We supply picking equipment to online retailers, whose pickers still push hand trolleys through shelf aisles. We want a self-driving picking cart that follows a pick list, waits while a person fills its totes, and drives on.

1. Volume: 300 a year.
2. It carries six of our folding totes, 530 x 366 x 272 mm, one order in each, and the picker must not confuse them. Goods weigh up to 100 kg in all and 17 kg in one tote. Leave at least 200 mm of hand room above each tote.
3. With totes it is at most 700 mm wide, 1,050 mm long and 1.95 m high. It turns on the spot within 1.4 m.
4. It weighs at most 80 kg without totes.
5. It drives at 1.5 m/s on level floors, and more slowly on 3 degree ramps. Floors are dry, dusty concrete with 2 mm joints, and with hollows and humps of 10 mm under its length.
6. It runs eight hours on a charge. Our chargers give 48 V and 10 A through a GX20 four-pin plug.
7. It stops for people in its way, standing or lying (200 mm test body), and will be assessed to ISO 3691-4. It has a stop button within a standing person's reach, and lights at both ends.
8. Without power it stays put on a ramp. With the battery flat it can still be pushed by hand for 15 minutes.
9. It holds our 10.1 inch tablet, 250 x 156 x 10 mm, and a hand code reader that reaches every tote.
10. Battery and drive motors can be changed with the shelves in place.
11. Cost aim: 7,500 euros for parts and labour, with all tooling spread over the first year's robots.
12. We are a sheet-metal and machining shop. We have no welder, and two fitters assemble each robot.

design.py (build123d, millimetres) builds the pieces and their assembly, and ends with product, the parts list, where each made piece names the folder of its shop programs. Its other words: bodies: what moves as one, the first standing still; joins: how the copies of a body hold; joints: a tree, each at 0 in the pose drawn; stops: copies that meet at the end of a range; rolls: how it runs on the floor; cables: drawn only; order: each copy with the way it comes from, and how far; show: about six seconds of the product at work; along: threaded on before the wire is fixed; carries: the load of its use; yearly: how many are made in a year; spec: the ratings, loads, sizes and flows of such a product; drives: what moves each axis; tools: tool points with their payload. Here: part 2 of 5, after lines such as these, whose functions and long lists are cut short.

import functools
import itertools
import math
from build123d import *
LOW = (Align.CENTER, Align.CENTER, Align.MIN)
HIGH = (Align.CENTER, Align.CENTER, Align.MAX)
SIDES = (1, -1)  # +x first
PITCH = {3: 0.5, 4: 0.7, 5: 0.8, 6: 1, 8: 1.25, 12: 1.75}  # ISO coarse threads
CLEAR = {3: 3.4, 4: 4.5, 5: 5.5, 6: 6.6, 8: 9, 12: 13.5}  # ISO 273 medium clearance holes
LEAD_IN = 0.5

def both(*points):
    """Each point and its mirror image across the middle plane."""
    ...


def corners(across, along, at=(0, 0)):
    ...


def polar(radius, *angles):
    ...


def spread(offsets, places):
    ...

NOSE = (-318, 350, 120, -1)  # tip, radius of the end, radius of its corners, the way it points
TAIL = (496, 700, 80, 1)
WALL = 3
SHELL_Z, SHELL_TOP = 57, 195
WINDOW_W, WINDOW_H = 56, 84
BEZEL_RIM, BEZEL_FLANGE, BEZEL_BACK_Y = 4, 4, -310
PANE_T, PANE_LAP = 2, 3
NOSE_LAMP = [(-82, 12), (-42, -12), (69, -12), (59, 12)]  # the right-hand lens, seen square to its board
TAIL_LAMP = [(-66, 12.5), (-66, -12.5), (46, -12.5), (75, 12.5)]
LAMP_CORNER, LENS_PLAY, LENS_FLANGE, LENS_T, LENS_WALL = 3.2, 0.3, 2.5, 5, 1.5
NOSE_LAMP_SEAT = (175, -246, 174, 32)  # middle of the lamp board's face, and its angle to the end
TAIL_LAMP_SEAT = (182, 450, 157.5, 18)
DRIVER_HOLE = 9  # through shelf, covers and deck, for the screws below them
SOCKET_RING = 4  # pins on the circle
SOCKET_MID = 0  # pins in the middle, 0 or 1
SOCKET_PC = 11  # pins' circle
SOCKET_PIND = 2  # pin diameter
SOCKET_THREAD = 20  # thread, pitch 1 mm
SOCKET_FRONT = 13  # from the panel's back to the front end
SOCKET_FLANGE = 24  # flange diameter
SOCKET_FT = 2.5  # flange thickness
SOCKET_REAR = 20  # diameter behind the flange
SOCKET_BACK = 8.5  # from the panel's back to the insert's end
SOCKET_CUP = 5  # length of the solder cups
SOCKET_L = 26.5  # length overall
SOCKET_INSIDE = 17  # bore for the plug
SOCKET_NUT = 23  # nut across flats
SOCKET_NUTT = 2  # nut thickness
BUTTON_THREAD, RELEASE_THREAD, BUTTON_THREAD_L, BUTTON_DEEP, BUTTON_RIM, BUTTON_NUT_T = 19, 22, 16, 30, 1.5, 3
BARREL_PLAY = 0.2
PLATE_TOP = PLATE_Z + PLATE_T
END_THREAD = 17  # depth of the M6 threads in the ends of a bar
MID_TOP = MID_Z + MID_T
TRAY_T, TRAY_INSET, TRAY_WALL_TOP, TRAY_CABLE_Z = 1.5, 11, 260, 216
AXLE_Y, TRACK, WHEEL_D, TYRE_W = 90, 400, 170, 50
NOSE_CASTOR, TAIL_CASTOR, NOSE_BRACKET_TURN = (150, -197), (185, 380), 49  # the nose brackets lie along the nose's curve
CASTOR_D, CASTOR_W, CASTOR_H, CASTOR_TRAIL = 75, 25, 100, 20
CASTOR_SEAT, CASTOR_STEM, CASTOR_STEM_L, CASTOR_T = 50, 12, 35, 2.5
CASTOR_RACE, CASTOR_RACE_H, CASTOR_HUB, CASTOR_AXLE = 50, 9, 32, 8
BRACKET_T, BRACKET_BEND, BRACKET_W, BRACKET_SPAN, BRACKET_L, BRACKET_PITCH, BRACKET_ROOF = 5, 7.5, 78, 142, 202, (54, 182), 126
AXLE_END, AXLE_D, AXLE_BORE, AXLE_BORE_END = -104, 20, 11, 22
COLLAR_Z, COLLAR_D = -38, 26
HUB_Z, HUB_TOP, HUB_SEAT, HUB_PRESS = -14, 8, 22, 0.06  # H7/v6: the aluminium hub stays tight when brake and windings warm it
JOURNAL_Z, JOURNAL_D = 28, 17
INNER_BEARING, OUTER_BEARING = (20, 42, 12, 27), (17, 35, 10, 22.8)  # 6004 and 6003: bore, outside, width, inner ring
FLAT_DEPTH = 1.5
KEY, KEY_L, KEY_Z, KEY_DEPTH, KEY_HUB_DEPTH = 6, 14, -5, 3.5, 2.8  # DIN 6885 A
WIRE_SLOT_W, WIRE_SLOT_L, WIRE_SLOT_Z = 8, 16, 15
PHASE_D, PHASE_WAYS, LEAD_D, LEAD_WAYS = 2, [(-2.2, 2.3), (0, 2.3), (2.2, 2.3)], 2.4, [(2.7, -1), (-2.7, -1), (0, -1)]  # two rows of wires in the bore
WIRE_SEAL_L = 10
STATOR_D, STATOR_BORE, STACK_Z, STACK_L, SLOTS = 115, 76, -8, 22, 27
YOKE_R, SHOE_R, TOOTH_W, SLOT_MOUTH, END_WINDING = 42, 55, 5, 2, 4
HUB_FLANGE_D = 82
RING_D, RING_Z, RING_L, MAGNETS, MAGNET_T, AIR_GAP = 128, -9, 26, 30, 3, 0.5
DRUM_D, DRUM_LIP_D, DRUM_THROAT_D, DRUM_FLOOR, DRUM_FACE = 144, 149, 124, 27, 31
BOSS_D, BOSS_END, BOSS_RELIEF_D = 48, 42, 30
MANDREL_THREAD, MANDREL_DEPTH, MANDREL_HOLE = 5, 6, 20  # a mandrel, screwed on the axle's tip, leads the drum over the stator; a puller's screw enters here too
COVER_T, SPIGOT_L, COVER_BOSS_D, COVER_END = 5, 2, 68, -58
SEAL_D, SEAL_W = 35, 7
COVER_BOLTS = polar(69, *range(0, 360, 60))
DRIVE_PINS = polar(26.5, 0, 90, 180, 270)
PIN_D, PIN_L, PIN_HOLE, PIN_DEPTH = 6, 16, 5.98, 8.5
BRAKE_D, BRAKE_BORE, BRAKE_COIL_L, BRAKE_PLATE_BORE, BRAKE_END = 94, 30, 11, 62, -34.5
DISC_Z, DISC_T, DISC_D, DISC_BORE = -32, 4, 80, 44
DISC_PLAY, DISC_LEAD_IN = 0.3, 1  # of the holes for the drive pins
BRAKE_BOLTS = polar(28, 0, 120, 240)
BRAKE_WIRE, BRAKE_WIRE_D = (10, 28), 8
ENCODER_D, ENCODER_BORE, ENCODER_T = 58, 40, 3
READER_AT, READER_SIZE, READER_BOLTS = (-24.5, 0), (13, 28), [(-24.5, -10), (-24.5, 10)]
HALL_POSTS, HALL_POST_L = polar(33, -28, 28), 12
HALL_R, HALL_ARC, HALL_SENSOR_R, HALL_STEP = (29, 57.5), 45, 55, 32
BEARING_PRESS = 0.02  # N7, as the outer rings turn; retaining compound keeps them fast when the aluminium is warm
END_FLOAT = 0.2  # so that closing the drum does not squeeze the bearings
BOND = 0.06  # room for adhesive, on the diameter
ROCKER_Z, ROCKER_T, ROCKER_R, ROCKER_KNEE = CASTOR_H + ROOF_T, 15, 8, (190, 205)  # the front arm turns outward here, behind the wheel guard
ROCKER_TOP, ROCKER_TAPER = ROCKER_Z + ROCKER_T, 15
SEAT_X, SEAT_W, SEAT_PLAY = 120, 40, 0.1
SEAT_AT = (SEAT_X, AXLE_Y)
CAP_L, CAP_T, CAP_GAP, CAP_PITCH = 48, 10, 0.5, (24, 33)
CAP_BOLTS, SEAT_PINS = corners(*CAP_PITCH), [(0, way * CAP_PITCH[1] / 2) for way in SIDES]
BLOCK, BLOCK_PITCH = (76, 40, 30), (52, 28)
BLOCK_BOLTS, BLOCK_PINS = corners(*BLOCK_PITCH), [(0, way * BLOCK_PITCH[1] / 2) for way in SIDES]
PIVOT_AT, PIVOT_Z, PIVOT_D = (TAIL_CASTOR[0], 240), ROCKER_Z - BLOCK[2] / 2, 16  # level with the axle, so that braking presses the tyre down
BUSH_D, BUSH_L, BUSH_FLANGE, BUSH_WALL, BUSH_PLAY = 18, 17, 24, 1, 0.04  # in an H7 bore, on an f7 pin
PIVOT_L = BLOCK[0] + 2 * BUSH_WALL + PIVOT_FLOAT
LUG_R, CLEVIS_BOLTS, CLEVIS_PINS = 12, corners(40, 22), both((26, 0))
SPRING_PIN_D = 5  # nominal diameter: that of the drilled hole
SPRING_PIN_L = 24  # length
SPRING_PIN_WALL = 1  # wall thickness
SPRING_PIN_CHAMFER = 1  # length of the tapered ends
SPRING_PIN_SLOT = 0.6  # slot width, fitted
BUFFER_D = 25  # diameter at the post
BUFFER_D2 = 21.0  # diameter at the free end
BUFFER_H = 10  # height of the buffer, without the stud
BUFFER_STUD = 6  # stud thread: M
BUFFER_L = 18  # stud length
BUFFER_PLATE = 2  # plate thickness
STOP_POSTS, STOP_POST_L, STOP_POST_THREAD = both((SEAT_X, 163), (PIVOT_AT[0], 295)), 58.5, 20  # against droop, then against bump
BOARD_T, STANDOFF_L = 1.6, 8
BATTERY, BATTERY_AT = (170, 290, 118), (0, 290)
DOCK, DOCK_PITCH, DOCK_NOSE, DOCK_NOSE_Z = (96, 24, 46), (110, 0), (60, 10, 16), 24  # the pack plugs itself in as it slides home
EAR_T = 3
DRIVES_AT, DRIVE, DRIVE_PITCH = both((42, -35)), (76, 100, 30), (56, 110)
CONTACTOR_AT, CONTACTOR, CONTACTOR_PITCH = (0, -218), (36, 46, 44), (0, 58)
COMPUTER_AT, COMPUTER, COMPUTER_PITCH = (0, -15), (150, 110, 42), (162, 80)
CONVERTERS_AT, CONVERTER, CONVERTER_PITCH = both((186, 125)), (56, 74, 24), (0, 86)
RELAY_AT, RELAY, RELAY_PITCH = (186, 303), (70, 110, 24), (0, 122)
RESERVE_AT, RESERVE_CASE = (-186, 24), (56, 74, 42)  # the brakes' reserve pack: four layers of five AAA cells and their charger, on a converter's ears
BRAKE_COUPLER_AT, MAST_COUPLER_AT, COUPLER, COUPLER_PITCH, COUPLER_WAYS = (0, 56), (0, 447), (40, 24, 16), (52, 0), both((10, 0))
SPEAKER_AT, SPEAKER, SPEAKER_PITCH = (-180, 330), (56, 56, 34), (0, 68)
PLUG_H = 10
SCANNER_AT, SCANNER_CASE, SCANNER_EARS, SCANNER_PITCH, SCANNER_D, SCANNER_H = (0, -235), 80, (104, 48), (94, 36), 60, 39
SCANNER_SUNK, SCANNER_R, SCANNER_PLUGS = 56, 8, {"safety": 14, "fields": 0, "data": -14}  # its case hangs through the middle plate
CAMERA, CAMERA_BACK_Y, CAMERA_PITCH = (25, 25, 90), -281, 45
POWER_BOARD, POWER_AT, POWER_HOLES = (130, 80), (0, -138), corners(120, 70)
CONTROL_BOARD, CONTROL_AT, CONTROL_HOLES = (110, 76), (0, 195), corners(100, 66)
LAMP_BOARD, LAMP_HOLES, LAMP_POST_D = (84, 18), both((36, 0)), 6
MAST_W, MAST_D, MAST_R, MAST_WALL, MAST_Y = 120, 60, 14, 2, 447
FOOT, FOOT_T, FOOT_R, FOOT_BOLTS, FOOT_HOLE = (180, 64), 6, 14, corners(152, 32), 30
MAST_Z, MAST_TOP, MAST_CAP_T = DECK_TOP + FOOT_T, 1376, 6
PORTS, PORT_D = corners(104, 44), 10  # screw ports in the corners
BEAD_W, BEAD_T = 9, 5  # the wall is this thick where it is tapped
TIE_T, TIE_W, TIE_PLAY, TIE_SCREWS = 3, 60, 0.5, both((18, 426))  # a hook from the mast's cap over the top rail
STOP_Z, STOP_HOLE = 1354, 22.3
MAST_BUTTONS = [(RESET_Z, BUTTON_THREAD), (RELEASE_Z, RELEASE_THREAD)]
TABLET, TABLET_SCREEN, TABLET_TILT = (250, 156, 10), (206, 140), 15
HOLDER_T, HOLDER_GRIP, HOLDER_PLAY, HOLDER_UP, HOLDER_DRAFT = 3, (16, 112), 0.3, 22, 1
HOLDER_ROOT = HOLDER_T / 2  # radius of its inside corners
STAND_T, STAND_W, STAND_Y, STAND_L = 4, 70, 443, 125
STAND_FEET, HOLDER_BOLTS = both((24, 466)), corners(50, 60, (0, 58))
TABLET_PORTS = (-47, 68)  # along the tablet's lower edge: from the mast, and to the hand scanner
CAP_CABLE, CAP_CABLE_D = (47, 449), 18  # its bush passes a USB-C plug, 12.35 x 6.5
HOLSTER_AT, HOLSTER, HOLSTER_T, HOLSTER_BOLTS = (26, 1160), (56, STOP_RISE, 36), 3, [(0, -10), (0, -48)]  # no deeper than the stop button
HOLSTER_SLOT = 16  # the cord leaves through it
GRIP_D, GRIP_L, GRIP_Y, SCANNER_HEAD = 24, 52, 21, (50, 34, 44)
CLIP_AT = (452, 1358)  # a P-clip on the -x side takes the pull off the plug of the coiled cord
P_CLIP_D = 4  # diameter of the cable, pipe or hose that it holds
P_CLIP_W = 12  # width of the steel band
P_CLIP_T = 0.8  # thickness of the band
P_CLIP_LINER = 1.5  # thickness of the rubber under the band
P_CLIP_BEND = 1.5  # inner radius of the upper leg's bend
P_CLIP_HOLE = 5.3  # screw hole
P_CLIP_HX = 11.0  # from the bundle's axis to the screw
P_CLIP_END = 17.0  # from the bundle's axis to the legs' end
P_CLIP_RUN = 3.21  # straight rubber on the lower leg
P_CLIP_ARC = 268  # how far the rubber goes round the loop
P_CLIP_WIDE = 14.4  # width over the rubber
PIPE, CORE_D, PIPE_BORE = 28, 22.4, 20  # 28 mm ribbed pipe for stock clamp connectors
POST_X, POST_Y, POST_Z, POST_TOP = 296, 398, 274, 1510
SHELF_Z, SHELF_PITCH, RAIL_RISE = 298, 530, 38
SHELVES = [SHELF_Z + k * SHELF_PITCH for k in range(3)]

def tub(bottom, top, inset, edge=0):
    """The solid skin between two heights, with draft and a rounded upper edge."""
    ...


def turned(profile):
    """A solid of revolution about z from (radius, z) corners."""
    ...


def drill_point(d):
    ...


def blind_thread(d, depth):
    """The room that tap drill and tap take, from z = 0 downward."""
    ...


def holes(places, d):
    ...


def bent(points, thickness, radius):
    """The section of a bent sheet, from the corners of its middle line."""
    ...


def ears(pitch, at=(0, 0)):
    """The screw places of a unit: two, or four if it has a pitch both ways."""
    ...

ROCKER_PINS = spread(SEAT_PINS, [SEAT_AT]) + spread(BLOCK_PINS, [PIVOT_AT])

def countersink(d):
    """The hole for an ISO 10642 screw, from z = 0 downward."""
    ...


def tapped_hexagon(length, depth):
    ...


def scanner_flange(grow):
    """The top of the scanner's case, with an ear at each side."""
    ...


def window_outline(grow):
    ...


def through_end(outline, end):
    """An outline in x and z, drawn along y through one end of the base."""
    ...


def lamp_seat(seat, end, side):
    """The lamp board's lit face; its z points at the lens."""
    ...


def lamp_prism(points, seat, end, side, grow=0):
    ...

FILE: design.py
def lens(points, seat, end, side):
    """A thin diffuser flush with the shell, with a flange behind it and two posts for the lamp board."""
    with BuildPart() as flange:
        add(lamp_prism(points, seat, end, side, LENS_FLANGE))
        add(tub(SHELL_Z, SHELL_TOP, WALL + 0.02), mode=Mode.INTERSECT)
    with BuildPart() as hollow:
        add(lamp_prism(points, seat, end, side, -LENS_PLAY - LENS_WALL))
        add(tub(SHELL_Z, SHELL_TOP, LENS_WALL), mode=Mode.INTERSECT)
    with BuildPart() as posts:
        with Locations(lamp_seat(seat, end, side)):
            with Locations(*LAMP_HOLES):
                Cylinder(LAMP_POST_D / 2, 30, align=LOW)
                Cylinder(0.9, 7, align=LOW, mode=Mode.SUBTRACT)  # pilot for a 2.2 tapping screw
        add(tub(SHELL_Z, SHELL_TOP, LENS_WALL / 2), mode=Mode.INTERSECT)
    with BuildPart() as pane:
        add(lamp_prism(points, seat, end, side, -LENS_PLAY))
        add(tub(SHELL_Z, SHELL_TOP, 0), mode=Mode.INTERSECT)
        add(flange.part)
        add(tub(SHELL_Z, SHELL_TOP, LENS_T), mode=Mode.SUBTRACT)
        add(hollow.part, mode=Mode.SUBTRACT)
        add(posts.part)
    return pane.part


def make_nose_lens_right():
    return lens(NOSE_LAMP, NOSE_LAMP_SEAT, NOSE, 1)


def make_nose_lens_left():
    return mirror(make_nose_lens_right(), Plane.YZ)


def make_tail_lens_right():
    return lens(TAIL_LAMP, TAIL_LAMP_SEAT, TAIL, 1)


def make_tail_lens_left():
    return mirror(make_tail_lens_right(), Plane.YZ)


def make_camera_bezel():
    back = Plane.XZ.offset(-BEZEL_BACK_Y)
    with BuildPart() as flange:
        add(through_end(window_outline(BEZEL_RIM + BEZEL_FLANGE), NOSE))
        add(tub(SHELL_Z - 5, SHELL_TOP, WALL + 0.02), mode=Mode.INTERSECT)
    with BuildPart() as bezel:
        add(through_end(window_outline(BEZEL_RIM - LENS_PLAY), NOSE))
        add(tub(SHELL_Z, SHELL_TOP, 0), mode=Mode.INTERSECT)
        add(flange.part)
        split(bisect_by=back.offset(-1), keep=Keep.TOP)
        extrude(back.offset(-1) * window_outline(PANE_LAP + LENS_PLAY), amount=PANE_T + 1, dir=(0, -1, 0), mode=Mode.SUBTRACT)  # rebate for the pane
        extrude(back.offset(PANE_T) * window_outline(0), amount=8, dir=(0, -1, 0), taper=-28, mode=Mode.SUBTRACT)  # chamfered mouth
    return bezel.part


def make_camera_window():
    with BuildPart() as pane:
        with BuildSketch():
            SlotOverall(WINDOW_H + 2 * PANE_LAP, WINDOW_W + 2 * PANE_LAP, rotation=90)
        extrude(amount=PANE_T)
    return pane.part


# ================================================================ hub motor
AXLE_TIP, SHOULDER_Z = JOURNAL_Z + OUTER_BEARING[2], JOURNAL_Z - END_FLOAT
FLAT_Z = SEAT_X - TRACK / 2  # middle of the flat that the clamp cap bears on
FLAT_L = SEAT_W + 1


def axle_profile():
    c, seat = LEAD_IN, (HUB_SEAT + HUB_PRESS) / 2
    return [(AXLE_D / 2 - 1.2, AXLE_END), (AXLE_D / 2, AXLE_END + 3), (AXLE_D / 2, COLLAR_Z), (COLLAR_D / 2, COLLAR_Z), (COLLAR_D / 2, HUB_Z), (seat, HUB_Z), (seat, HUB_TOP),
            (seat - 0.2, HUB_TOP + 1), (seat - 0.2, SHOULDER_Z), (JOURNAL_D / 2, SHOULDER_Z), (JOURNAL_D / 2, AXLE_TIP - c), (JOURNAL_D / 2 - c, AXLE_TIP)]


def make_axle():
    with BuildPart() as axle:
        add(turned([*axle_profile(), (0, AXLE_TIP), (0, AXLE_BORE_END + drill_point(AXLE_BORE)), (AXLE_BORE / 2, AXLE_BORE_END), (AXLE_BORE / 2, AXLE_END)]))
        with Locations((0, 0, AXLE_TIP)):
            add(blind_thread(MANDREL_THREAD, MANDREL_DEPTH), mode=Mode.SUBTRACT)
        with Locations((0, FLAT_DEPTH - AXLE_D / 2, FLAT_Z)):
            Box(AXLE_D, AXLE_D, FLAT_L, align=(Align.CENTER, Align.MAX, Align.CENTER), mode=Mode.SUBTRACT)
        with BuildSketch(Plane.XZ.offset(HUB_SEAT / 2 - KEY_DEPTH)):
            with Locations((0, KEY_Z)):
                SlotOverall(KEY_L, KEY, rotation=90)
        extrude(amount=KEY, mode=Mode.SUBTRACT)
        with BuildSketch(Plane.XZ.offset(-2)):  # the wires leave the bore here
            with Locations((0, WIRE_SLOT_Z)):
                SlotOverall(WIRE_SLOT_L, WIRE_SLOT_W, rotation=90)
        extrude(amount=-COLLAR_D, mode=Mode.SUBTRACT)
    return axle.part


HUB_D = STATOR_BORE - BOND
BRAKE_BOLT_SINK = 4.5


def stator_hub_profile():
    c = LEAD_IN
    outside = [(HUB_D / 2 - c, HUB_TOP), (HUB_D / 2, HUB_TOP - c), (HUB_D / 2, STACK_Z), (HUB_FLANGE_D / 2, STACK_Z), (HUB_FLANGE_D / 2, HUB_Z)]
    return outside, [(HUB_SEAT / 2 + c, HUB_Z), (HUB_SEAT / 2, HUB_Z + c), (HUB_SEAT / 2, HUB_TOP)]


def make_stator_hub():
    outside, bore = stator_hub_profile()
    with BuildPart() as hub:
        add(turned(outside + bore))
        with Locations((0, 0, HUB_Z)):
            Box(KEY, HUB_SEAT / 2 + KEY_HUB_DEPTH, HUB_TOP - HUB_Z, align=(Align.CENTER, Align.MAX, Align.MIN), mode=Mode.SUBTRACT)
        with Locations((0, 0, HUB_TOP)):
            with Locations(*BRAKE_BOLTS):
                CounterBoreHole(CLEAR[4] / 2, 4, BRAKE_BOLT_SINK)
            with Locations(BRAKE_WIRE):
                Hole(BRAKE_WIRE_D / 2)
            with Locations(*READER_BOLTS, *HALL_POSTS):
                add(blind_thread(3, 8), mode=Mode.SUBTRACT)
    return hub.part


def drum_profile():
    c, floor, pocket = LEAD_IN, DRUM_FLOOR, (OUTER_BEARING[1] - BEARING_PRESS) / 2
    outside = [(BOSS_D / 2 - 2, BOSS_END), (BOSS_D / 2, BOSS_END - 2), (BOSS_D / 2, DRUM_FACE + 4), (BOSS_D / 2 + 4, DRUM_FACE), (DRUM_D / 2 - 2, DRUM_FACE), (DRUM_D / 2, DRUM_FACE - 2),
               (DRUM_D / 2, -TYRE_W / 2), (DRUM_LIP_D / 2, -TYRE_W / 2), (DRUM_LIP_D / 2, COLLAR_Z)]
    inside = [(RING_D / 2 + c, COLLAR_Z), (RING_D / 2, COLLAR_Z + c), (RING_D / 2, RING_Z + RING_L), (DRUM_THROAT_D / 2, RING_Z + RING_L), (DRUM_THROAT_D / 2, floor), (ENCODER_D / 2, floor),
              (ENCODER_D / 2, JOURNAL_Z), (pocket + c, JOURNAL_Z), (pocket, JOURNAL_Z + c), (pocket, AXLE_TIP), (BOSS_RELIEF_D / 2, AXLE_TIP), (BOSS_RELIEF_D / 2, AXLE_TIP + 1.5)]
    return outside, inside


def make_drum():
    outside, inside = drum_profile()
    with BuildPart() as drum:
        add(turned([(MANDREL_HOLE / 2, BOSS_END), *outside, *inside, (MANDREL_HOLE / 2, inside[-1][1])]))
        with Locations(*[Location((x, y, COLLAR_Z), (180, 0, 0)) for x, y in COVER_BOLTS]):
            add(blind_thread(4, 9), mode=Mode.SUBTRACT)
    return drum.part


def make_drum_plug():
    """A closed grommet; its head lies on z = 0."""
    r, wall = MANDREL_HOLE / 2, BOSS_END - AXLE_TIP - 1.5
    return turned([(0, 1), (r + 1.5, 1), (r + 2, 0), (r, 0), (r, -wall), (r + 0.6, -wall), (r, -wall - 1), (r - 1.5, -wall - 1), (r - 1.5, 0), (0, 0)])


COVER_FACE = COLLAR_Z + SPIGOT_L


def side_cover_profile():
    c, spigot, pocket, back, seat = LEAD_IN, RING_D / 2 - 0.02, (INNER_BEARING[1] - BEARING_PRESS) / 2, COLLAR_Z - COVER_T, COLLAR_Z - INNER_BEARING[2]
    inner_side = [(spigot - c, COVER_FACE), (spigot, COVER_FACE - c), (spigot, COLLAR_Z), (DRUM_LIP_D / 2, COLLAR_Z)]
    outer_side = [(DRUM_LIP_D / 2, back + 1), (DRUM_LIP_D / 2 - 1, back), (COVER_BOSS_D / 2 + 4, back), (COVER_BOSS_D / 2, back - 4), (COVER_BOSS_D / 2, COVER_END + 2), (COVER_BOSS_D / 2 - 2, COVER_END)]
    bore = [(SEAL_D / 2 + c, COVER_END), (SEAL_D / 2, COVER_END + c), (SEAL_D / 2, seat), (pocket, seat), (pocket, COVER_FACE - c), (pocket + c, COVER_FACE)]
    return inner_side, outer_side, bore


def make_side_cover():
    inner_side, outer_side, bore = side_cover_profile()
    with BuildPart() as cover:
        add(turned(inner_side + outer_side + bore))
        with Locations((0, 0, COVER_FACE)):
            with Locations(*COVER_BOLTS):
                Hole(CLEAR[4] / 2)
            with Locations(*DRIVE_PINS):
                Hole(PIN_HOLE / 2, PIN_DEPTH)
    return cover.part


def make_tyre():
    """Vulcanised on the primed drum, before the magnets go in."""
    with BuildPart() as tyre:
        Cylinder(WHEEL_D / 2, TYRE_W)
        fillet(tyre.edges().filter_by(GeomType.CIRCLE), 7)
        Hole(DRUM_D / 2)
    return tyre.part


def make_hall_board():
    """Its parts lie on the side toward the magnets."""
    with BuildPart() as board:
        with BuildSketch() as sector:
            Circle(HALL_R[1])
            Circle(HALL_R[0], mode=Mode.SUBTRACT)
            Polygon((0, 0), *polar(2 * HALL_R[1], -HALL_ARC, HALL_ARC), align=None, mode=Mode.INTERSECT)
            fillet(sector.vertices(), 2)
            add(holes(HALL_POSTS, 3.2), mode=Mode.SUBTRACT)
        extrude(amount=BOARD_T)
    return board.part


def tooth_plan():
    with BuildSketch() as iron:
        Circle(STATOR_D / 2)
        Circle(SHOE_R, mode=Mode.SUBTRACT)
        with PolarLocations(STATOR_D / 2, SLOTS, 180 / SLOTS):
            Rectangle(8, SLOT_MOUTH, mode=Mode.SUBTRACT)
        with PolarLocations((YOKE_R + SHOE_R) / 2, SLOTS):
            Rectangle(SHOE_R - YOKE_R + 1, TOOTH_W)
        Circle(YOKE_R)
        Circle(STATOR_BORE / 2, mode=Mode.SUBTRACT)
    return iron.sketch


def make_stator_stack():
    with BuildPart() as stack:
        extrude(tooth_plan(), amount=STACK_L)
    return stack.part


def make_stator_windings():
    """A coil round each tooth, tied together by a ring of links at the outer end."""
    depth = SHOE_R - YOKE_R - 1.5
    with BuildPart() as copper:
        with PolarLocations(YOKE_R + 0.5, SLOTS):
            with Locations(Location((0, 0, STACK_L / 2), (0, 90, 0))):
                Box(STACK_L + 2 * END_WINDING - 2, TOOTH_W + 4, depth, align=LOW)
                Box(STACK_L, TOOTH_W, depth, align=LOW, mode=Mode.SUBTRACT)
        with BuildSketch(Plane.XY.offset(STACK_L + 1)):
            Circle(YOKE_R + 4)
            Circle(YOKE_R - 1, mode=Mode.SUBTRACT)
        extrude(amount=END_WINDING - 1)
    return copper.part


def make_magnet_ring():
    face = STATOR_D / 2 + AIR_GAP
    with BuildPart() as ring:
        with BuildSketch():
            Circle((RING_D - BOND) / 2)
            Circle(face, mode=Mode.SUBTRACT)
            with PolarLocations(face, MAGNETS):  # gaps between the magnets
                Rectangle(2 * MAGNET_T, 1.2, mode=Mode.SUBTRACT)
        extrude(amount=RING_L)
    return ring.part


def ring(outside, bore, length):
    with BuildPart() as solid:
        Cylinder(outside / 2, length, align=LOW)
        Hole(bore / 2)
    return solid.part


def make_bearing_inner_ring(size):
    return ring(size[3], size[0], size[2])


def make_bearing_outer_ring(size):
    """With its balls and seals, which lie a little below the faces."""
    bore, outside, width, inner = size
    r, lip = inner / 2 + 0.05, (outside + bore - inner) / 2
    return turned([(r, 0.3), (lip, 0.3), (lip, 0), (outside / 2, 0), (outside / 2, width), (lip, width), (lip, width - 0.3), (r, width - 0.3)])


def make_shaft_seal():
    r, room = AXLE_D / 2, (SEAL_D - AXLE_D) / 2
    case = [(0.93, 0), (1, 0.1), (1, 0.9), (0.93, 1), (0.76, 1), (0.72, 0.95), (0.72, 0.28)]
    lip = [(0.3, 0.28), (0.25, 0.42), (0.36, 0.8), (0.3, 0.95), (0.23, 0.95), (0, 0.72), (0.205, 0.28), (0.22, 0)]
    return turned([*[(r + a * room, b * SEAL_W) for a, b in case], *[(r + a * SEAL_W, b * SEAL_W) for a, b in lip]])


def make_brake_body():
    """Coil, sprung armature and end plate, with three sleeves between them."""
    with BuildPart() as brake:
        with Locations((0, 0, HUB_Z - BRAKE_COIL_L)):
            add(ring(BRAKE_D, BRAKE_BORE, BRAKE_COIL_L))
        with Locations((0, 0, DISC_Z + DISC_T)):
            add(ring(DISC_D, BRAKE_PLATE_BORE, HUB_Z - BRAKE_COIL_L - DISC_Z - DISC_T))
        with Locations((0, 0, BRAKE_END)):
            add(ring(BRAKE_D, BRAKE_PLATE_BORE, DISC_Z - BRAKE_END))
            with PolarLocations((BRAKE_D + DISC_D) / 4, 3, 60):
                Cylinder(2.75, HUB_Z - BRAKE_END - 1, align=LOW)
        with Locations(*[(x, y, HUB_Z) for x, y in BRAKE_BOLTS]):
            Cylinder(2, BRAKE_COIL_L - 1, align=HIGH, mode=Mode.SUBTRACT)
    return brake.part


def make_brake_disc():
    with BuildPart() as disc:
        add(ring(DISC_D, DISC_BORE, DISC_T))
        with Locations(*[Location((x, y, 0), (180, 0, 0)) for x, y in DRIVE_PINS]):
            CounterSinkHole((PIN_D + DISC_PLAY) / 2, (PIN_D + DISC_PLAY) / 2 + DISC_LEAD_IN, counter_sink_angle=90)
    return disc.part


def make_encoder_ring():
    return ring(ENCODER_D - BOND, ENCODER_BORE, ENCODER_T)


READER_H, READER_FOOT = JOURNAL_Z - ENCODER_T - AIR_GAP - HUB_TOP, 4


def make_encoder_reader():
    with BuildPart() as reader:
        with Locations(READER_AT):
            Box(*READER_SIZE, READER_FOOT, align=LOW)
            Box(READER_SIZE[0], 12, READER_H, align=LOW)
        extrude(holes(READER_BOLTS, CLEAR[3]), amount=READER_FOOT, mode=Mode.SUBTRACT)
    return reader.part


def make_wire_seal():
    with BuildPart() as seal:
        with BuildSketch():
            Circle(AXLE_BORE / 2)
            add(holes(PHASE_WAYS, PHASE_D + 0.1), mode=Mode.SUBTRACT)
            add(holes(LEAD_WAYS, LEAD_D + 0.1), mode=Mode.SUBTRACT)
        extrude(amount=WIRE_SEAL_L)
    return seal.part


def make_key():
    with BuildPart() as key:
        with BuildSketch():
            SlotOverall(KEY_L, KEY)
        extrude(amount=KEY)
    return key.part


def make_drive_pin():
    with BuildPart() as pin:
        Cylinder(PIN_D / 2, PIN_L, align=LOW)
        chamfer(pin.edges().filter_by(GeomType.CIRCLE), 0.6)
    return pin.part


# ================================================================ suspension
CAP_TOP = FLAT_DEPTH - AXLE_D / 2  # below the axle
SEAT_FOOT, SEAT_TOP = CAP_TOP + CAP_GAP, ROCKER_Z - WHEEL_D / 2


def make_rocker():
    """The one at +x, seen from above; turned over, it is the one at -x."""
    x, y = PIVOT_AT
    inner, outer, front = SEAT_X - SEAT_W / 2, SEAT_X + SEAT_W / 2, AXLE_Y - CAP_L / 2
    side, ahead, behind = x + BLOCK[0] / 2, y - BLOCK[1] / 2, y + BLOCK[1] / 2
    half, tail = CASTOR_SEAT / 2, TAIL_CASTOR[1] + CASTOR_SEAT / 2
    with BuildPart() as rocker:
        with BuildSketch() as outline:
            Polygon((inner, front), (outer, front), (outer, ROCKER_KNEE[0]), (x, ahead), (side, ahead), (side, behind), (x + half, behind + ROCKER_TAPER),
                    (x + half, tail), (x - half, tail), (x - half, behind + ROCKER_TAPER), (inner, ROCKER_KNEE[1]), align=None)
            fillet(outline.vertices(), ROCKER_R)
            add(holes(spread(CAP_BOLTS, [SEAT_AT]), 6), mode=Mode.SUBTRACT)
            add(holes(spread(BLOCK_BOLTS, [PIVOT_AT]), CLEAR[6]), mode=Mode.SUBTRACT)
            add(holes(ROCKER_PINS, SPRING_PIN_D), mode=Mode.SUBTRACT)
            add(holes([TAIL_CASTOR], CLEAR[CASTOR_STEM]), mode=Mode.SUBTRACT)
        extrude(amount=ROCKER_T)
    return rocker.part


def make_axle_seat():
    """Its origin lies on the axle. The clamp screws pass through it into the rocker."""
    with BuildPart() as seat:
        with BuildSketch(Plane.XY.offset(SEAT_FOOT)):
            Rectangle(SEAT_W, CAP_L)
            add(holes(CAP_BOLTS, CLEAR[6]), mode=Mode.SUBTRACT)
            add(holes(SEAT_PINS, SPRING_PIN_D), mode=Mode.SUBTRACT)
        extrude(amount=SEAT_TOP - SEAT_FOOT)
        with BuildSketch(Plane.YZ):
            with Locations((0, -SEAT_PLAY / 2)):
                Rectangle(AXLE_D + SEAT_PLAY, AXLE_D, align=(Align.CENTER, Align.MAX))
                Circle((AXLE_D + SEAT_PLAY) / 2)
        extrude(amount=SEAT_W, both=True, mode=Mode.SUBTRACT)
    return seat.part


def make_clamp_cap():
    with BuildPart() as cap:
        with BuildSketch():
            RectangleRounded(SEAT_W, CAP_L, 4)
            add(holes(CAP_BOLTS, CLEAR[6]), mode=Mode.SUBTRACT)
        extrude(amount=CAP_T)
    return cap.part


BLOCK_ENDS = [Location((side * BLOCK[0] / 2, 0, 0), (0, 90 * side, 0)) for side in SIDES]


def make_pivot_block():
    """Its origin lies in the middle of its bore."""
    with BuildPart() as block:
        Box(*BLOCK)
        with Locations(*BLOCK_ENDS):
            CounterSinkHole(BUSH_D / 2, BUSH_D / 2 + BUSH_WALL, depth=BLOCK[0] / 2, counter_sink_angle=90)
        with Locations(*[(x, y, BLOCK[2] / 2) for x, y in BLOCK_BOLTS]):
            add(blind_thread(6, END_THREAD), mode=Mode.SUBTRACT)
        extrude(holes(BLOCK_PINS, SPRING_PIN_D), amount=BLOCK[2], both=True, mode=Mode.SUBTRACT)
    return block.part


def make_pivot_bush():
    """Its flange lies on z = 0."""
    bore, r, end = (PIVOT_D + BUSH_PLAY) / 2, BUSH_D / 2, BUSH_WALL - BUSH_L
    return turned([(bore, end), (r - 0.2, end), (r, end + 0.6), (r, 0), (BUSH_FLANGE / 2, 0), (BUSH_FLANGE / 2, BUSH_WALL), (bore + LEAD_IN, BUSH_WALL), (bore, BUSH_WALL - LEAD_IN)])


def make_pivot_pin():
    """It is clamped between the lugs of the clevis."""
    with BuildPart() as pin:
        Cylinder(PIVOT_D / 2, PIVOT_L)
        chamfer(pin.edges().filter_by(GeomType.CIRCLE), LEAD_IN)
        with Locations(Pos(0, 0, PIVOT_L / 2), Location((0, 0, -PIVOT_L / 2), (180, 0, 0))):
            add(blind_thread(6, END_THREAD), mode=Mode.SUBTRACT)
    return pin.part


LUG_FACES = [Location((side * (PIVOT_L / 2 + BRACKET_T), 0, PIVOT_Z - PLATE_TOP), (0, 90 * side, 0)) for side in SIDES]


def make_pivot_clevis():
    """Its origin lies on the bottom plate. Two countersunk screws centre the pin in its lugs."""
    t = BRACKET_T
    lug, top = (PIVOT_L + t) / 2, PIVOT_Z - PLATE_TOP + LUG_R
    with BuildPart() as clevis:
        with BuildSketch(Plane.XZ):
            add(bent([(-lug, top), (-lug, t / 2), (lug, t / 2), (lug, top)], t, BRACKET_BEND))
        extrude(amount=BLOCK[1] / 2, both=True)
        fillet(clevis.edges().filter_by(Axis.X).group_by(Axis.Z)[-1], LUG_R)
        for places, d in ((CLEVIS_BOLTS, CLEAR[6]), (CLEVIS_PINS, SPRING_PIN_D)):
            extrude(holes(places, d), amount=t, mode=Mode.SUBTRACT)
        with Locations(*LUG_FACES):
            add(countersink(6), mode=Mode.SUBTRACT)
    return clevis.part


def make_spring_pin():
    with BuildPart() as pin:
        with Locations((0, 0, -SPRING_PIN_L / 2)):
            Cylinder(SPRING_PIN_D / 2, SPRING_PIN_L)
            chamfer(pin.edges().filter_by(GeomType.CIRCLE), SPRING_PIN_CHAMFER, 0.5 * SPRING_PIN_WALL)
            Cylinder(SPRING_PIN_D / 2 - SPRING_PIN_WALL, SPRING_PIN_L, mode=Mode.SUBTRACT)
        with Locations((0, -SPRING_PIN_D / 2, -SPRING_PIN_L / 2)):
            Box(SPRING_PIN_SLOT, SPRING_PIN_D, SPRING_PIN_L, mode=Mode.SUBTRACT)
    return pin.part


def make_stop_post():
    return tapped_hexagon(STOP_POST_L, STOP_POST_THREAD)


def make_buffer_stud():
    with BuildPart() as stud:
        with Locations((0, 0, BUFFER_L / 2)):
            Cylinder(BUFFER_STUD / 2, BUFFER_L)
        chamfer(stud.edges().group_by(Axis.Z)[-1], BUFFER_STUD * 0.1)
        with Locations((0, 0, -BUFFER_PLATE / 2)):
            Cylinder(BUFFER_D / 2 - 1, BUFFER_PLATE)
    return stud.part


def make_buffer_foot():
    with BuildPart() as foot:
        with Locations((0, 0, -BUFFER_H / 2)):
            Cone(BUFFER_D2 / 2, BUFFER_D / 2, BUFFER_H)
        fillet(foot.edges().group_by(Axis.Z)[0], 0.06 * BUFFER_D)
        with Locations((0, 0, -BUFFER_PLATE / 2)):
            Cylinder(BUFFER_D / 2 - 1, BUFFER_PLATE, mode=Mode.SUBTRACT)  # rubber reaches round the plate's edge
    return foot.part


# ================================================================ castors; the plate's top is z = 0, and the wheel trails toward +y
FORK_TOP, CASTOR_AXLE_Z = -CASTOR_T - CASTOR_RACE_H, CASTOR_D / 2 - CASTOR_H
CASTOR_AXIS = Location((0, CASTOR_TRAIL, CASTOR_AXLE_Z), (0, 90, 0))


def make_castor_plate():
    with BuildPart() as plate:
        Cylinder(CASTOR_SEAT / 2, CASTOR_T, align=HIGH)
        Cylinder(CASTOR_STEM / 2, CASTOR_STEM_L, align=LOW)
        chamfer(plate.edges().group_by(Axis.Z)[-1], 1)
        extrude(hex_key(6).moved(Pos(0, 0, CASTOR_STEM_L)), amount=-5, mode=Mode.SUBTRACT)  # a key holds the stem while its nut is tightened
        pin, under = CASTOR_AXLE / 2 + 1, FORK_TOP - CASTOR_T - 0.2
        add(turned([(0, -1), (18, -1), (18, -CASTOR_T), (23, -6.5), (pin, -6.5), (pin, under), (pin + 2.4, under), (pin, under - 2.4), (0, under - 2.4)]))  # upper race and king pin
    return plate.part

def make_castor_fork():
    with BuildPart() as fork:
        with BuildSketch(Plane.XZ):
            with Locations((0, FORK_TOP - CASTOR_H)):
                RectangleRounded(CASTOR_HUB + 2 * CASTOR_T, 2 * CASTOR_H, 2.5 * CASTOR_T)
                RectangleRounded(CASTOR_HUB, 2 * (CASTOR_H - CASTOR_T), 1.5 * CASTOR_T, mode=Mode.SUBTRACT)
        extrude(amount=CASTOR_D, both=True)
        with BuildSketch(Plane.YZ):
            with Locations((CASTOR_TRAIL, CASTOR_AXLE_Z)):
                Circle(1.3 * CASTOR_AXLE)
            with Locations((0, FORK_TOP - CASTOR_RACE_H / 2)):
                Rectangle(CASTOR_RACE, CASTOR_RACE_H)
            make_hull()
        extrude(amount=CASTOR_D, both=True, mode=Mode.INTERSECT)
        with Locations((0, 0, FORK_TOP)):  # lower race
            Cone(CASTOR_RACE / 2, 0.46 * CASTOR_RACE, CASTOR_RACE_H / 2 + 0.4, align=LOW)
            Cylinder(CASTOR_AXLE / 2 + 1.1, 3 * CASTOR_RACE_H, mode=Mode.SUBTRACT)
        with Locations(CASTOR_AXIS):  # axle bolt with head and nut
            Cylinder(CASTOR_AXLE / 2, CASTOR_HUB + 2 * CASTOR_T + 10)
            with Locations(*[(0, 0, side * (CASTOR_HUB / 2 + CASTOR_T + 2.5)) for side in SIDES]):
                Cylinder(0.85 * CASTOR_AXLE, 5)
    return fork.part


def make_castor_wheel():
    with BuildPart() as wheel:
        Cylinder(CASTOR_D / 2, CASTOR_W)
        fillet(wheel.edges().filter_by(GeomType.CIRCLE), 4)
        with Locations(*[(0, 0, side * CASTOR_W / 2) for side in SIDES]):
            Cylinder(CASTOR_D / 3, 0.6 * CASTOR_W, mode=Mode.SUBTRACT)
        Cylinder(CASTOR_AXLE + 1, CASTOR_HUB - 0.4)
        Hole(CASTOR_AXLE / 2 + 0.1)
    return wheel.part


# ================================================================ boards and bought electrics
def board(size, places, hole):
    with BuildPart() as bare:
        with BuildSketch():
            RectangleRounded(*size, 3)
            add(holes(places, hole), mode=Mode.SUBTRACT)
        extrude(amount=BOARD_T)
    return bare.part


def make_power_board():
    return board(POWER_BOARD, POWER_HOLES, 3.2)


def make_control_board():
    return board(CONTROL_BOARD, CONTROL_HOLES, 3.2)


def make_lamp_board():
    return board(LAMP_BOARD, LAMP_HOLES, 2.7)


DRIVE_PLUGS = {"power": (0, -28), "speed": (22, -28), "CAN": (-22, -4), "quick stop": (0, -4), "STO": (22, -4)}
DRIVE_END_PLUGS = {"motor": (14, 18), "feedback": (-14, 18)}  # across and up, on the end toward the axle
CONTACTOR_PLUGS = {"in": (-9, 12), "out": (9, 12), "coil": (0, -12)}
CONVERTER_PLUGS = {"in": (0, -24), "out": (0, 24)}
RELAY_ROWS = [("brakes", "24 V", "nose edge"), ("STO", "contactor", "precharge"), ("quick stop", "speed +x", "speed -x"),
              ("scanner", "fields", "status"), ("pilot", "release"), ("stop", "reset", "tail edge")]
RELAY_PLUGS = {name: (22 * (column - 1), 18 * (row - 2.5)) for row, names in enumerate(RELAY_ROWS) for column, name in enumerate(names)}
MAST_PLUGS = dict(zip(("stop", "release", "reset", "tablet"), corners(16, 12)))
DOCK_PLUGS = {"charge": (-38, 0), "wake": (-19, 0), "CAN": (0, 0), "minus": (19, 0), "plus": (38, 0)}
SPEAKER_PLUG = (15, -SPEAKER[1] / 2, 12)
COMPUTER_FRONT = {"scanner": 0, "camera": 30}
COMPUTER_BACK = {"12 V": -60, "speaker": -40, "host": -20, "tablet": 30, "status": 55}
COMPUTER_PORT_Z = TRAY_CABLE_Z - MID_TOP


def unit(size, pitch, plugs=()):
    """A case on a base with screw ears, and its keyed plugs on top."""
    width, length, height = size
    with BuildPart() as case:
        with BuildSketch():
            RectangleRounded(max(width, pitch[0] + 10), max(length, pitch[1] + 10), 4)
            add(holes(ears(pitch), CLEAR[4]), mode=Mode.SUBTRACT)
        extrude(amount=EAR_T)
        with BuildSketch():
            RectangleRounded(width, length, 4)
        extrude(amount=height)
        for x, y in plugs:
            with Locations((x, y, height)):
                Box(14, 9, PLUG_H, align=LOW)
    return case.part


def make_servo_drive():
    with BuildPart() as drive:
        add(unit(DRIVE, DRIVE_PITCH, DRIVE_PLUGS.values()))
        with Locations(*[(x, DRIVE[1] / 2, z) for x, z in DRIVE_END_PLUGS.values()]):
            Box(16, 2 * PLUG_H, 10)
        with Locations((0, 27, DRIVE[2])):  # cooling ribs
            with GridLocations(7, 0, 9, 1):
                Box(3.5, 36, 8, mode=Mode.SUBTRACT)
    return drive.part


def make_contactor():
    return unit(CONTACTOR, CONTACTOR_PITCH, CONTACTOR_PLUGS.values())


def make_converter():
    with BuildPart() as converter:
        add(unit(CONVERTER, CONVERTER_PITCH, CONVERTER_PLUGS.values()))
        with Locations((0, 0, CONVERTER[2])):
            with GridLocations(7, 0, 7, 1):
                Box(3.5, 30, 10, mode=Mode.SUBTRACT)
    return converter.part


def make_safety_relay():
    return unit(RELAY, RELAY_PITCH, RELAY_PLUGS.values())


def make_computer():
    with BuildPart() as computer:
        add(unit(COMPUTER, COMPUTER_PITCH))
        with Locations((0, 0, COMPUTER[2])):
            with GridLocations(9, 0, 15, 1):
                Box(5, COMPUTER[1], 16, mode=Mode.SUBTRACT)
        for ports, way in ((COMPUTER_FRONT, -1), (COMPUTER_BACK, 1)):
            with Locations(*[(x, way * COMPUTER[1] / 2, COMPUTER_PORT_Z) for x in ports.values()]):
                Box(14, 2 * PLUG_H, 9)
    return computer.part


def make_speaker():
    with BuildPart() as speaker:
        add(unit(SPEAKER, SPEAKER_PITCH))
        with Locations((0, 0, SPEAKER[2])):
            Cone(8, 24, 8, align=HIGH, mode=Mode.SUBTRACT)
    return speaker.part


def make_antenna():
    return turned([(0, -8), (2.5, -8), (2.5, 0), (7, 0), (7, 10), (4.5, 14), (4, 52), (0, 54)])


def make_battery():
    """Its contacts lie sunk in the front; the back has a handle."""
    with BuildPart() as pack:
        Box(*BATTERY, align=LOW)
        fillet(pack.edges(), 4)
        with Locations((0, -BATTERY[1] / 2, DOCK_NOSE_Z)):
            Box(DOCK_NOSE[0] + 2, 2 * DOCK_NOSE[1] + 1, DOCK_NOSE[2] + 2, mode=Mode.SUBTRACT)
        with BuildSketch(Plane.XY.offset(0.7 * BATTERY[2])):
            with Locations((0, BATTERY[1] / 2)):
                RectangleRounded(110, 60, 14)
                RectangleRounded(94, 44, 6, mode=Mode.SUBTRACT)
        extrude(amount=12)
    return pack.part


def make_battery_dock():
    with BuildPart() as dock:
        add(unit(DOCK, DOCK_PITCH, DOCK_PLUGS.values()))
        with Locations((0, DOCK[1] / 2, DOCK_NOSE_Z)):
            Box(*DOCK_NOSE, align=(Align.CENTER, Align.MIN, Align.CENTER))
        chamfer(dock.edges().group_by(Axis.Y)[-1], 2)
    return dock.part


def make_reserve_pack():
    return unit(RESERVE_CASE, CONVERTER_PITCH, CONVERTER_PLUGS.values())


def make_brake_coupler():
    """Two keyed plugs go in from above; the fixed leads leave toward +y."""
    return unit(COUPLER, COUPLER_PITCH, COUPLER_WAYS)


def make_mast_coupler():
    """Four keyed plugs go in from above; the fixed leads leave toward -y."""
    return unit(COUPLER, COUPLER_PITCH, MAST_PLUGS.values())


def make_laser_scanner():
    with BuildPart() as scanner:
        with BuildSketch():
            add(scanner_flange(0))
            add(holes(ears(SCANNER_PITCH), CLEAR[4]), mode=Mode.SUBTRACT)
        extrude(amount=EAR_T)
        with BuildSketch():
            RectangleRounded(SCANNER_CASE, SCANNER_CASE, SCANNER_R)
        extrude(amount=-SCANNER_SUNK)
        r = SCANNER_D / 2
        add(turned([(0, 0), (r, 0), (r, 6), (r - 2, 7), (r - 4, SCANNER_H - 4), (r - 2, SCANNER_H - 3), (r - 4, SCANNER_H), (0, SCANNER_H)]))
        with Locations(*[(x, r - 2, 11) for x in SCANNER_PLUGS.values()]):
            Box(12, 16, 9)
    return scanner.part


def make_depth_camera():
    """Upright; its back lies on y = 0."""
    with BuildPart() as camera:
        with BuildSketch(Plane.XZ):
            SlotOverall(CAMERA[2], CAMERA[0], rotation=90)
        extrude(amount=CAMERA[1])
        with BuildSketch(Plane.XZ):
            add(holes(ears((0, CAMERA_PITCH)), 3))
        extrude(amount=6, mode=Mode.SUBTRACT)
        with BuildSketch(Plane.XZ.offset(CAMERA[1])):  # two imagers, projector and colour lens
            add(holes([(0, z) for z in (-30, -17, 10, 32)], 9))
        extrude(amount=-1, mode=Mode.SUBTRACT)
    return camera.part


def make_grommet(hole, panel):
    """A snap bush with four slit, barbed legs; its flange lies on z = 0."""
    r = hole / 2
    with BuildPart() as grommet:
        add(turned([(r - 1.2, 1), (r - 0.7, 1.5), (r + 1.5, 1.5), (r + 1.5, 0), (r - 0.05, 0), (r - 0.05, -panel), (r + 0.4, -panel), (r - 0.6, -panel - 3), (r - 1.2, -panel - 3)]))
        with PolarLocations(r, 4):
            Box(4, 1.5, panel + 3, align=HIGH, mode=Mode.SUBTRACT)
    return grommet.part


def make_socket_shell():
    with BuildPart() as shell:
        with BuildSketch(Plane.XY.offset(-SOCKET_BACK)):
            Circle(SOCKET_REAR / 2)
        extrude(amount=SOCKET_BACK)
        with BuildSketch(Plane.XY.offset(-SOCKET_FT)):
            Circle(SOCKET_FLANGE / 2)
        extrude(amount=SOCKET_FT)
        with BuildSketch():
            Circle(SOCKET_THREAD / 2)
        extrude(amount=SOCKET_FRONT)
        chamfer(shell.faces().sort_by(Axis.Z)[-1].edges(), 0.4)
        Cylinder(SOCKET_INSIDE / 2, 3 * SOCKET_L, mode=Mode.SUBTRACT)
        with Locations((0, SOCKET_INSIDE / 2, 0)):  # the slot for the plug's key
            Box(2.2, 1.2, SOCKET_FRONT + 1, align=(Align.CENTER, Align.CENTER, Align.MIN), mode=Mode.SUBTRACT)
    return shell.part


def make_socket_insert():
    with BuildPart() as insert:
        with Locations((0, 0, -SOCKET_BACK)):
            Cylinder(SOCKET_INSIDE / 2 - 0.03, SOCKET_BACK + 1, align=(Align.CENTER, Align.CENTER, Align.MIN))
        with PolarLocations(SOCKET_PC / 2, SOCKET_RING, start_angle=90 + 180 / SOCKET_RING):
            Cylinder(SOCKET_PIND / 2 + 0.03, 3 * SOCKET_L, mode=Mode.SUBTRACT)
        if SOCKET_MID:
            Cylinder(SOCKET_PIND / 2 + 0.03, 3 * SOCKET_L, mode=Mode.SUBTRACT)
    return insert.part


def make_socket_pins():
    with BuildPart() as pins:
        with BuildSketch(Plane.XY.offset(-SOCKET_BACK - SOCKET_CUP)) as ends:
            with PolarLocations(SOCKET_PC / 2, SOCKET_RING, start_angle=90 + 180 / SOCKET_RING):
                Circle(SOCKET_PIND / 2)
            if SOCKET_MID:
                Circle(SOCKET_PIND / 2)
        extrude(amount=SOCKET_L - 2)
        chamfer(pins.faces().group_by(Axis.Z)[-1].edges(), 0.2 * SOCKET_PIND)
        with BuildSketch(Plane.XY.offset(-SOCKET_BACK - SOCKET_CUP)):  # hollow ends for the solder
            with PolarLocations(SOCKET_PC / 2, SOCKET_RING, start_angle=90 + 180 / SOCKET_RING):
                Circle(0.32 * SOCKET_PIND)
            if SOCKET_MID:
                Circle(0.32 * SOCKET_PIND)
        extrude(amount=SOCKET_CUP - 0.5, mode=Mode.SUBTRACT)
    return pins.part


def make_socket_nut():
    with BuildPart() as nut:
        with BuildSketch(Plane.XY.offset(2)):
            RegularPolygon(SOCKET_NUT / 2, 6, major_radius=False)
            Circle(SOCKET_THREAD / 2 + 0.04, mode=Mode.SUBTRACT)
        extrude(amount=SOCKET_NUTT)
    return nut.part


def make_panel_nut(thread, across, thickness):
    with BuildPart() as nut:
        with BuildSketch():
            RegularPolygon(across / 2, 6, major_radius=False)
            Circle(thread / 2, mode=Mode.SUBTRACT)
        extrude(amount=thickness)
    return nut.part


def make_push_button(thread):
    r = thread / 2
    return turned([(0, -BUTTON_DEEP), (r - 2, -BUTTON_DEEP), (r - 2, -BUTTON_THREAD_L), (r, -BUTTON_THREAD_L), (r, 0), (r + BUTTON_RIM, 0), (r + BUTTON_RIM, 1), (r + 0.5, 2),
                   (r - 2, 2), (r - 2, 1.5), (r - 2.3, 1.5), (r - 2.3, 2.3), (0, 2.3)])


def make_button_nut(thread):
    return make_panel_nut(thread, thread + 2 * BUTTON_RIM, BUTTON_NUT_T)


# ================================================================ mast
MAST_L, PORT_THREAD = MAST_TOP - MAST_Z, 17
HOLSTER_SCREWS = [(HOLSTER_AT[0] + x, HOLSTER_AT[1] + z) for x, z in HOLSTER_BOLTS]
CLIP_SCREW = (CLIP_AT[0] - P_CLIP_HX, CLIP_AT[1])


def mast_section(port):
    """A rounded tube with a screw port of this bore in each corner."""
    with BuildSketch() as section:
        RectangleRounded(MAST_W, MAST_D, MAST_R)
        RectangleRounded(MAST_W - 2 * MAST_WALL, MAST_D - 2 * MAST_WALL, MAST_R - MAST_WALL, mode=Mode.SUBTRACT)
        add(holes(PORTS, PORT_D))
        fillet([v for v in section.vertices() if any(abs(math.dist((v.X, v.Y), port) - PORT_D / 2) < 0.01 for port in PORTS)], 1.5)
        add(holes(PORTS, port), mode=Mode.SUBTRACT)
        with Locations((HOLSTER_AT[0], (MAST_D - BEAD_T) / 2), Location(((BEAD_T - MAST_W) / 2, CLIP_SCREW[0] - MAST_Y), 90)):
            RectangleRounded(BEAD_W, BEAD_T, 1)
    return section.sketch


def make_mast():
    with BuildPart() as mast:
        extrude(mast_section(6 - PITCH[6]), amount=MAST_L)
        for z in (0, MAST_L - PORT_THREAD):
            extrude(holes(PORTS, 6).moved(Pos(0, 0, z)), amount=PORT_THREAD, mode=Mode.SUBTRACT)
        with BuildSketch(Plane.XZ.offset(-MAST_D / 2)):
            add(holes([(0, STOP_Z - MAST_Z)], STOP_HOLE))
            add(holes([(x, z - MAST_Z) for x, z in HOLSTER_SCREWS], 4))
        extrude(amount=BEAD_T, mode=Mode.SUBTRACT)
        with BuildSketch(Plane.YZ.offset(-MAST_W / 2)):
            add(holes([(CLIP_SCREW[0] - MAST_Y, CLIP_SCREW[1] - MAST_Z)], 5))
        extrude(amount=BEAD_T, mode=Mode.SUBTRACT)
        with BuildSketch(Plane.YZ.offset(MAST_W / 2)):
            for z, d in MAST_BUTTONS:
                add(holes([(0, z - MAST_Z)], d + BARREL_PLAY))
        extrude(amount=-MAST_WALL, mode=Mode.SUBTRACT)
    return mast.part


def make_mast_foot():
    with BuildPart() as foot:
        with BuildSketch():
            RectangleRounded(*FOOT, FOOT_R)
            add(holes(FOOT_BOLTS, CLEAR[5]), mode=Mode.SUBTRACT)
            Circle(FOOT_HOLE / 2, mode=Mode.SUBTRACT)
        extrude(amount=FOOT_T)
        with Locations(*[Location((x, y, 0), (180, 0, 0)) for x, y in PORTS]):
            add(countersink(6), mode=Mode.SUBTRACT)
    return foot.part


def make_mast_cap():
    with BuildPart() as cap:
        with BuildSketch():
            RectangleRounded(MAST_W + 4, MAST_D + 4, MAST_R - 4)
            add(holes([(x, y - MAST_Y) for x, y in STAND_FEET + TIE_SCREWS], 5), mode=Mode.SUBTRACT)
            add(holes([(CAP_CABLE[0], CAP_CABLE[1] - MAST_Y)], CAP_CABLE_D), mode=Mode.SUBTRACT)
        extrude(amount=MAST_CAP_T)
        with Locations(*[(x, y, MAST_CAP_T) for x, y in PORTS]):
            add(countersink(6), mode=Mode.SUBTRACT)
    return cap.part


STAND_Z = MAST_TOP + MAST_CAP_T
TILT_UP = Vector(0, -math.sin(math.radians(TABLET_TILT)), math.cos(math.radians(TABLET_TILT)))
TILT_OUT = Vector(0, TILT_UP.Z, -TILT_UP.Y)
# The holder's back, in the stand's coordinates
HOLDER_PLANE = Plane(Vector(0, 0, STAND_T / 2) + TILT_UP * HOLDER_UP + TILT_OUT * STAND_T / 2, x_dir=(-1, 0, 0), z_dir=TILT_OUT)


TIE_HOLES, TIE_H = [(x, y - POST_Y) for x, y in TIE_SCREWS], SHELVES[-1] + RAIL_RISE + PIPE / 2 + TIE_PLAY - STAND_Z


def make_mast_tie():
    """It lets the rack share a push on the mast. Its origin lies under the top rail, level with the mast's cap."""
    leg, top = PIPE / 2 + TIE_PLAY + TIE_T / 2, TIE_H + TIE_T / 2
    with BuildPart() as tie:
        with BuildSketch(Plane.YZ):
            add(bent([(TIE_HOLES[0][1] + 8, TIE_T / 2), (leg, TIE_T / 2), (leg, top), (-leg, top), (-leg, 2 * TIE_T)], TIE_T, TIE_T))
        extrude(amount=TIE_W / 2, both=True)
        fillet(tie.edges().filter_by(Axis.Z).group_by(Axis.Y)[-1], 4)
        extrude(holes(TIE_HOLES, CLEAR[5]), amount=TIE_T, mode=Mode.SUBTRACT)
    return tie.part


def make_p_clip_band():
    r, b = P_CLIP_D / 2 + P_CLIP_LINER + P_CLIP_T / 2, P_CLIP_BEND + P_CLIP_T / 2  # to the middle of the band: the loop, the upper leg's bend
    zl, zu = r + P_CLIP_T / 2, 1.5 * P_CLIP_T + 0.2
    fall = math.asin((zl - zu - b) / (r + b))
    xb = (r + b) * math.cos(fall)
    deg = math.degrees(fall)
    with BuildPart() as band:
        with BuildLine(Plane.XZ) as path:
            Line((P_CLIP_END, P_CLIP_T / 2), (0, P_CLIP_T / 2))
            CenterArc((0, zl), r, -90, -270 - deg)
            CenterArc((xb, zu + b), b, 180 - deg, 90 + deg)
            Line((xb, zu), (P_CLIP_END, zu))
        with BuildSketch(Plane(origin=(P_CLIP_END, 0, P_CLIP_T / 2), x_dir=(0, 1, 0), z_dir=(-1, 0, 0))):
            Rectangle(P_CLIP_W, P_CLIP_T)
        sweep(path=path.line)
        with Locations((P_CLIP_HX, 0)):
            Cylinder(P_CLIP_HOLE / 2, 10, mode=Mode.SUBTRACT)
        fillet(band.edges().filter_by(Axis.Z).group_by(Axis.X)[-1], 0.4 * P_CLIP_W)  # the legs' rounded ends
    return band.part


def make_p_clip_liner():
    r = P_CLIP_D / 2 + P_CLIP_LINER  # the band's inside
    zl = r + P_CLIP_T
    with BuildPart() as liner:
        with BuildSketch(Plane.YZ) as channel:  # a channel that grips the band's edges
            with Locations((0, (P_CLIP_T + P_CLIP_LINER - 0.8) / 2)):
                Rectangle(P_CLIP_WIDE, P_CLIP_T + P_CLIP_LINER + 0.8)
            with Locations((0, P_CLIP_T / 2)):
                Rectangle(P_CLIP_W + 0.1, P_CLIP_T + 0.1, mode=Mode.SUBTRACT)
            with Locations((0, -0.5)):
                Rectangle(P_CLIP_W - 4, 1.2, mode=Mode.SUBTRACT)
        extrude(amount=P_CLIP_RUN)
        revolve(channel.sketch, axis=Axis((0, 0, zl), (0, 1, 0)), revolution_arc=P_CLIP_ARC)
        split(bisect_by=Plane.XY)  # the screw presses the lips flat on the face below
    return liner.part


def make_tablet_stand():
    top = Vector(0, 0, STAND_T / 2) + TILT_UP * STAND_L
    with BuildPart() as stand:
        with BuildSketch(Plane.YZ):
            add(bent([(MAST_Y + MAST_D / 2 - STAND_Y, STAND_T / 2), (0, STAND_T / 2), (top.Y, top.Z)], STAND_T, STAND_T))
        extrude(amount=STAND_W / 2, both=True)
        extrude(holes([(x, y - STAND_Y) for x, y in STAND_FEET], CLEAR[5]), amount=STAND_T, mode=Mode.SUBTRACT)
        with BuildSketch(HOLDER_PLANE):
            add(holes(HOLDER_BOLTS, 4))
        extrude(amount=-STAND_T, mode=Mode.SUBTRACT)
    return stand.part


HOLDER_ROOM = TABLET[0] + 2 * HOLDER_PLAY, TABLET[2] + HOLDER_PLAY  # width and depth
HOLDER_H = HOLDER_ROOM[1] + 2 * HOLDER_T


def grip_cores():
    """What the mould pushes through the holder's back to form the undersides of the grips."""
    with BuildPart() as cores:
        with BuildSketch():
            with Locations(*both(((HOLDER_ROOM[0] - HOLDER_GRIP[0]) / 2, HOLDER_T + TABLET[1] / 2))):
                Rectangle(HOLDER_GRIP[0] + 2, HOLDER_GRIP[1] + 2)
        extrude(amount=HOLDER_H - HOLDER_T, taper=3)
        fillet(cores.edges().group_by(Axis.Z)[-1].filter_by(lambda e: abs(e.center().X) > TABLET[0] / 2), HOLDER_ROOT)
    return cores.part


def make_tablet_holder():
    """A tray with a grip at each side; the tablet slides in from above."""
    width, upright = HOLDER_ROOM[0], (Align.CENTER, Align.MIN)
    with BuildPart() as holder:
        with BuildSketch():
            RectangleRounded(width + 2 * HOLDER_T, TABLET[1] + HOLDER_T, 8, align=upright)
        extrude(amount=HOLDER_H, taper=HOLDER_DRAFT)
        block = fillet(holder.edges().group_by(Axis.Z)[-1], HOLDER_ROOT + HOLDER_T)
        with BuildSketch(Plane.XY.offset(HOLDER_T)):
            with Locations((0, HOLDER_T)):
                RectangleRounded(width, 2 * TABLET[1], 5, align=upright)
        pocket = extrude(amount=HOLDER_H, taper=-HOLDER_DRAFT, mode=Mode.PRIVATE)
        add(pocket.solid().fillet(HOLDER_ROOT, pocket.edges().group_by(Axis.Z)[0]), mode=Mode.SUBTRACT)
        with BuildSketch(Plane.XY.offset(HOLDER_H)):
            with Locations(*both((width / 2 - HOLDER_GRIP[0] / 2 + 0.5, HOLDER_T + TABLET[1] / 2))):
                Rectangle(HOLDER_GRIP[0] + 1, HOLDER_GRIP[1])
        extrude(amount=-HOLDER_T - HOLDER_ROOT)
        add(block, mode=Mode.INTERSECT)
        add(grip_cores(), mode=Mode.SUBTRACT)
        with BuildSketch(Plane.XY.offset(HOLDER_T)):  # ways for the two plugs
            with Locations(*[(x, 0) for x in TABLET_PORTS]):
                Rectangle(14, 4 * HOLDER_T)
        extrude(amount=HOLDER_H, taper=-HOLDER_DRAFT, mode=Mode.SUBTRACT)
        with Locations(*[(x, y, HOLDER_T) for x, y in HOLDER_BOLTS]):
            add(countersink(4), mode=Mode.SUBTRACT)
    return holder.part


def make_tablet():
    with BuildPart() as tablet:
        with BuildSketch():
            RectangleRounded(*TABLET[:2], 8)
        extrude(amount=TABLET[2])
        fillet(tablet.edges().filter_by(Plane.XY), 2)
        with Locations((0, 0, TABLET[2])):
            Box(*TABLET_SCREEN, 1, align=HIGH, mode=Mode.SUBTRACT)
    return tablet.part


def make_tablet_screen():
    with BuildPart() as screen:
        Box(*TABLET_SCREEN, 1, align=LOW)
    return screen.part


def make_holster():
    """An open collar on a back plate; the origin is the upper edge of its back."""
    width, depth, height = HOLSTER
    with BuildPart() as holster:
        with BuildSketch(Plane.XZ):
            RectangleRounded(width - 14, height + 22, 5, align=(Align.CENTER, Align.MAX))
        extrude(amount=-HOLSTER_T)
        with BuildSketch():
            with Locations((0, depth / 2 + 0.5)):
                RectangleRounded(width, depth - 1, 12)
            with Locations((0, GRIP_Y)):
                RectangleRounded(width - 2 * HOLSTER_T, depth - 4 * HOLSTER_T, 9, mode=Mode.SUBTRACT)
        extrude(amount=-height)
        with BuildSketch():
            with Locations((0, GRIP_Y)):
                RectangleRounded(width - 2 * HOLSTER_T, depth - 4 * HOLSTER_T, 9)
                Circle(GRIP_D / 2 + 1, mode=Mode.SUBTRACT)
        extrude(amount=-HOLSTER_T)
        with BuildSketch(Plane.XZ):
            add(holes(HOLSTER_BOLTS, CLEAR[4]))
        extrude(amount=-HOLSTER_T, mode=Mode.SUBTRACT)
        with BuildSketch(Plane.XZ.offset(-HOLSTER_T)):  # room for the upper screw's head
            add(holes(HOLSTER_BOLTS[:1], DRIVER_HOLE))
        extrude(amount=-GRIP_Y / 2, mode=Mode.SUBTRACT)
        with BuildSketch():  # open on the side away from the mast, for the cord and the upper screw
            with Locations((0, GRIP_Y)):
                Rectangle(HOLSTER_SLOT, depth, align=(Align.CENTER, Align.MIN))
        extrude(amount=-height, mode=Mode.SUBTRACT)
        fillet(holster.edges().filter_by(Axis.Z).filter_by(lambda e: abs(abs(e.center().X) - HOLSTER_SLOT / 2) < 0.01 and e.center().Y > depth - 0.01), 2)
    return holster.part
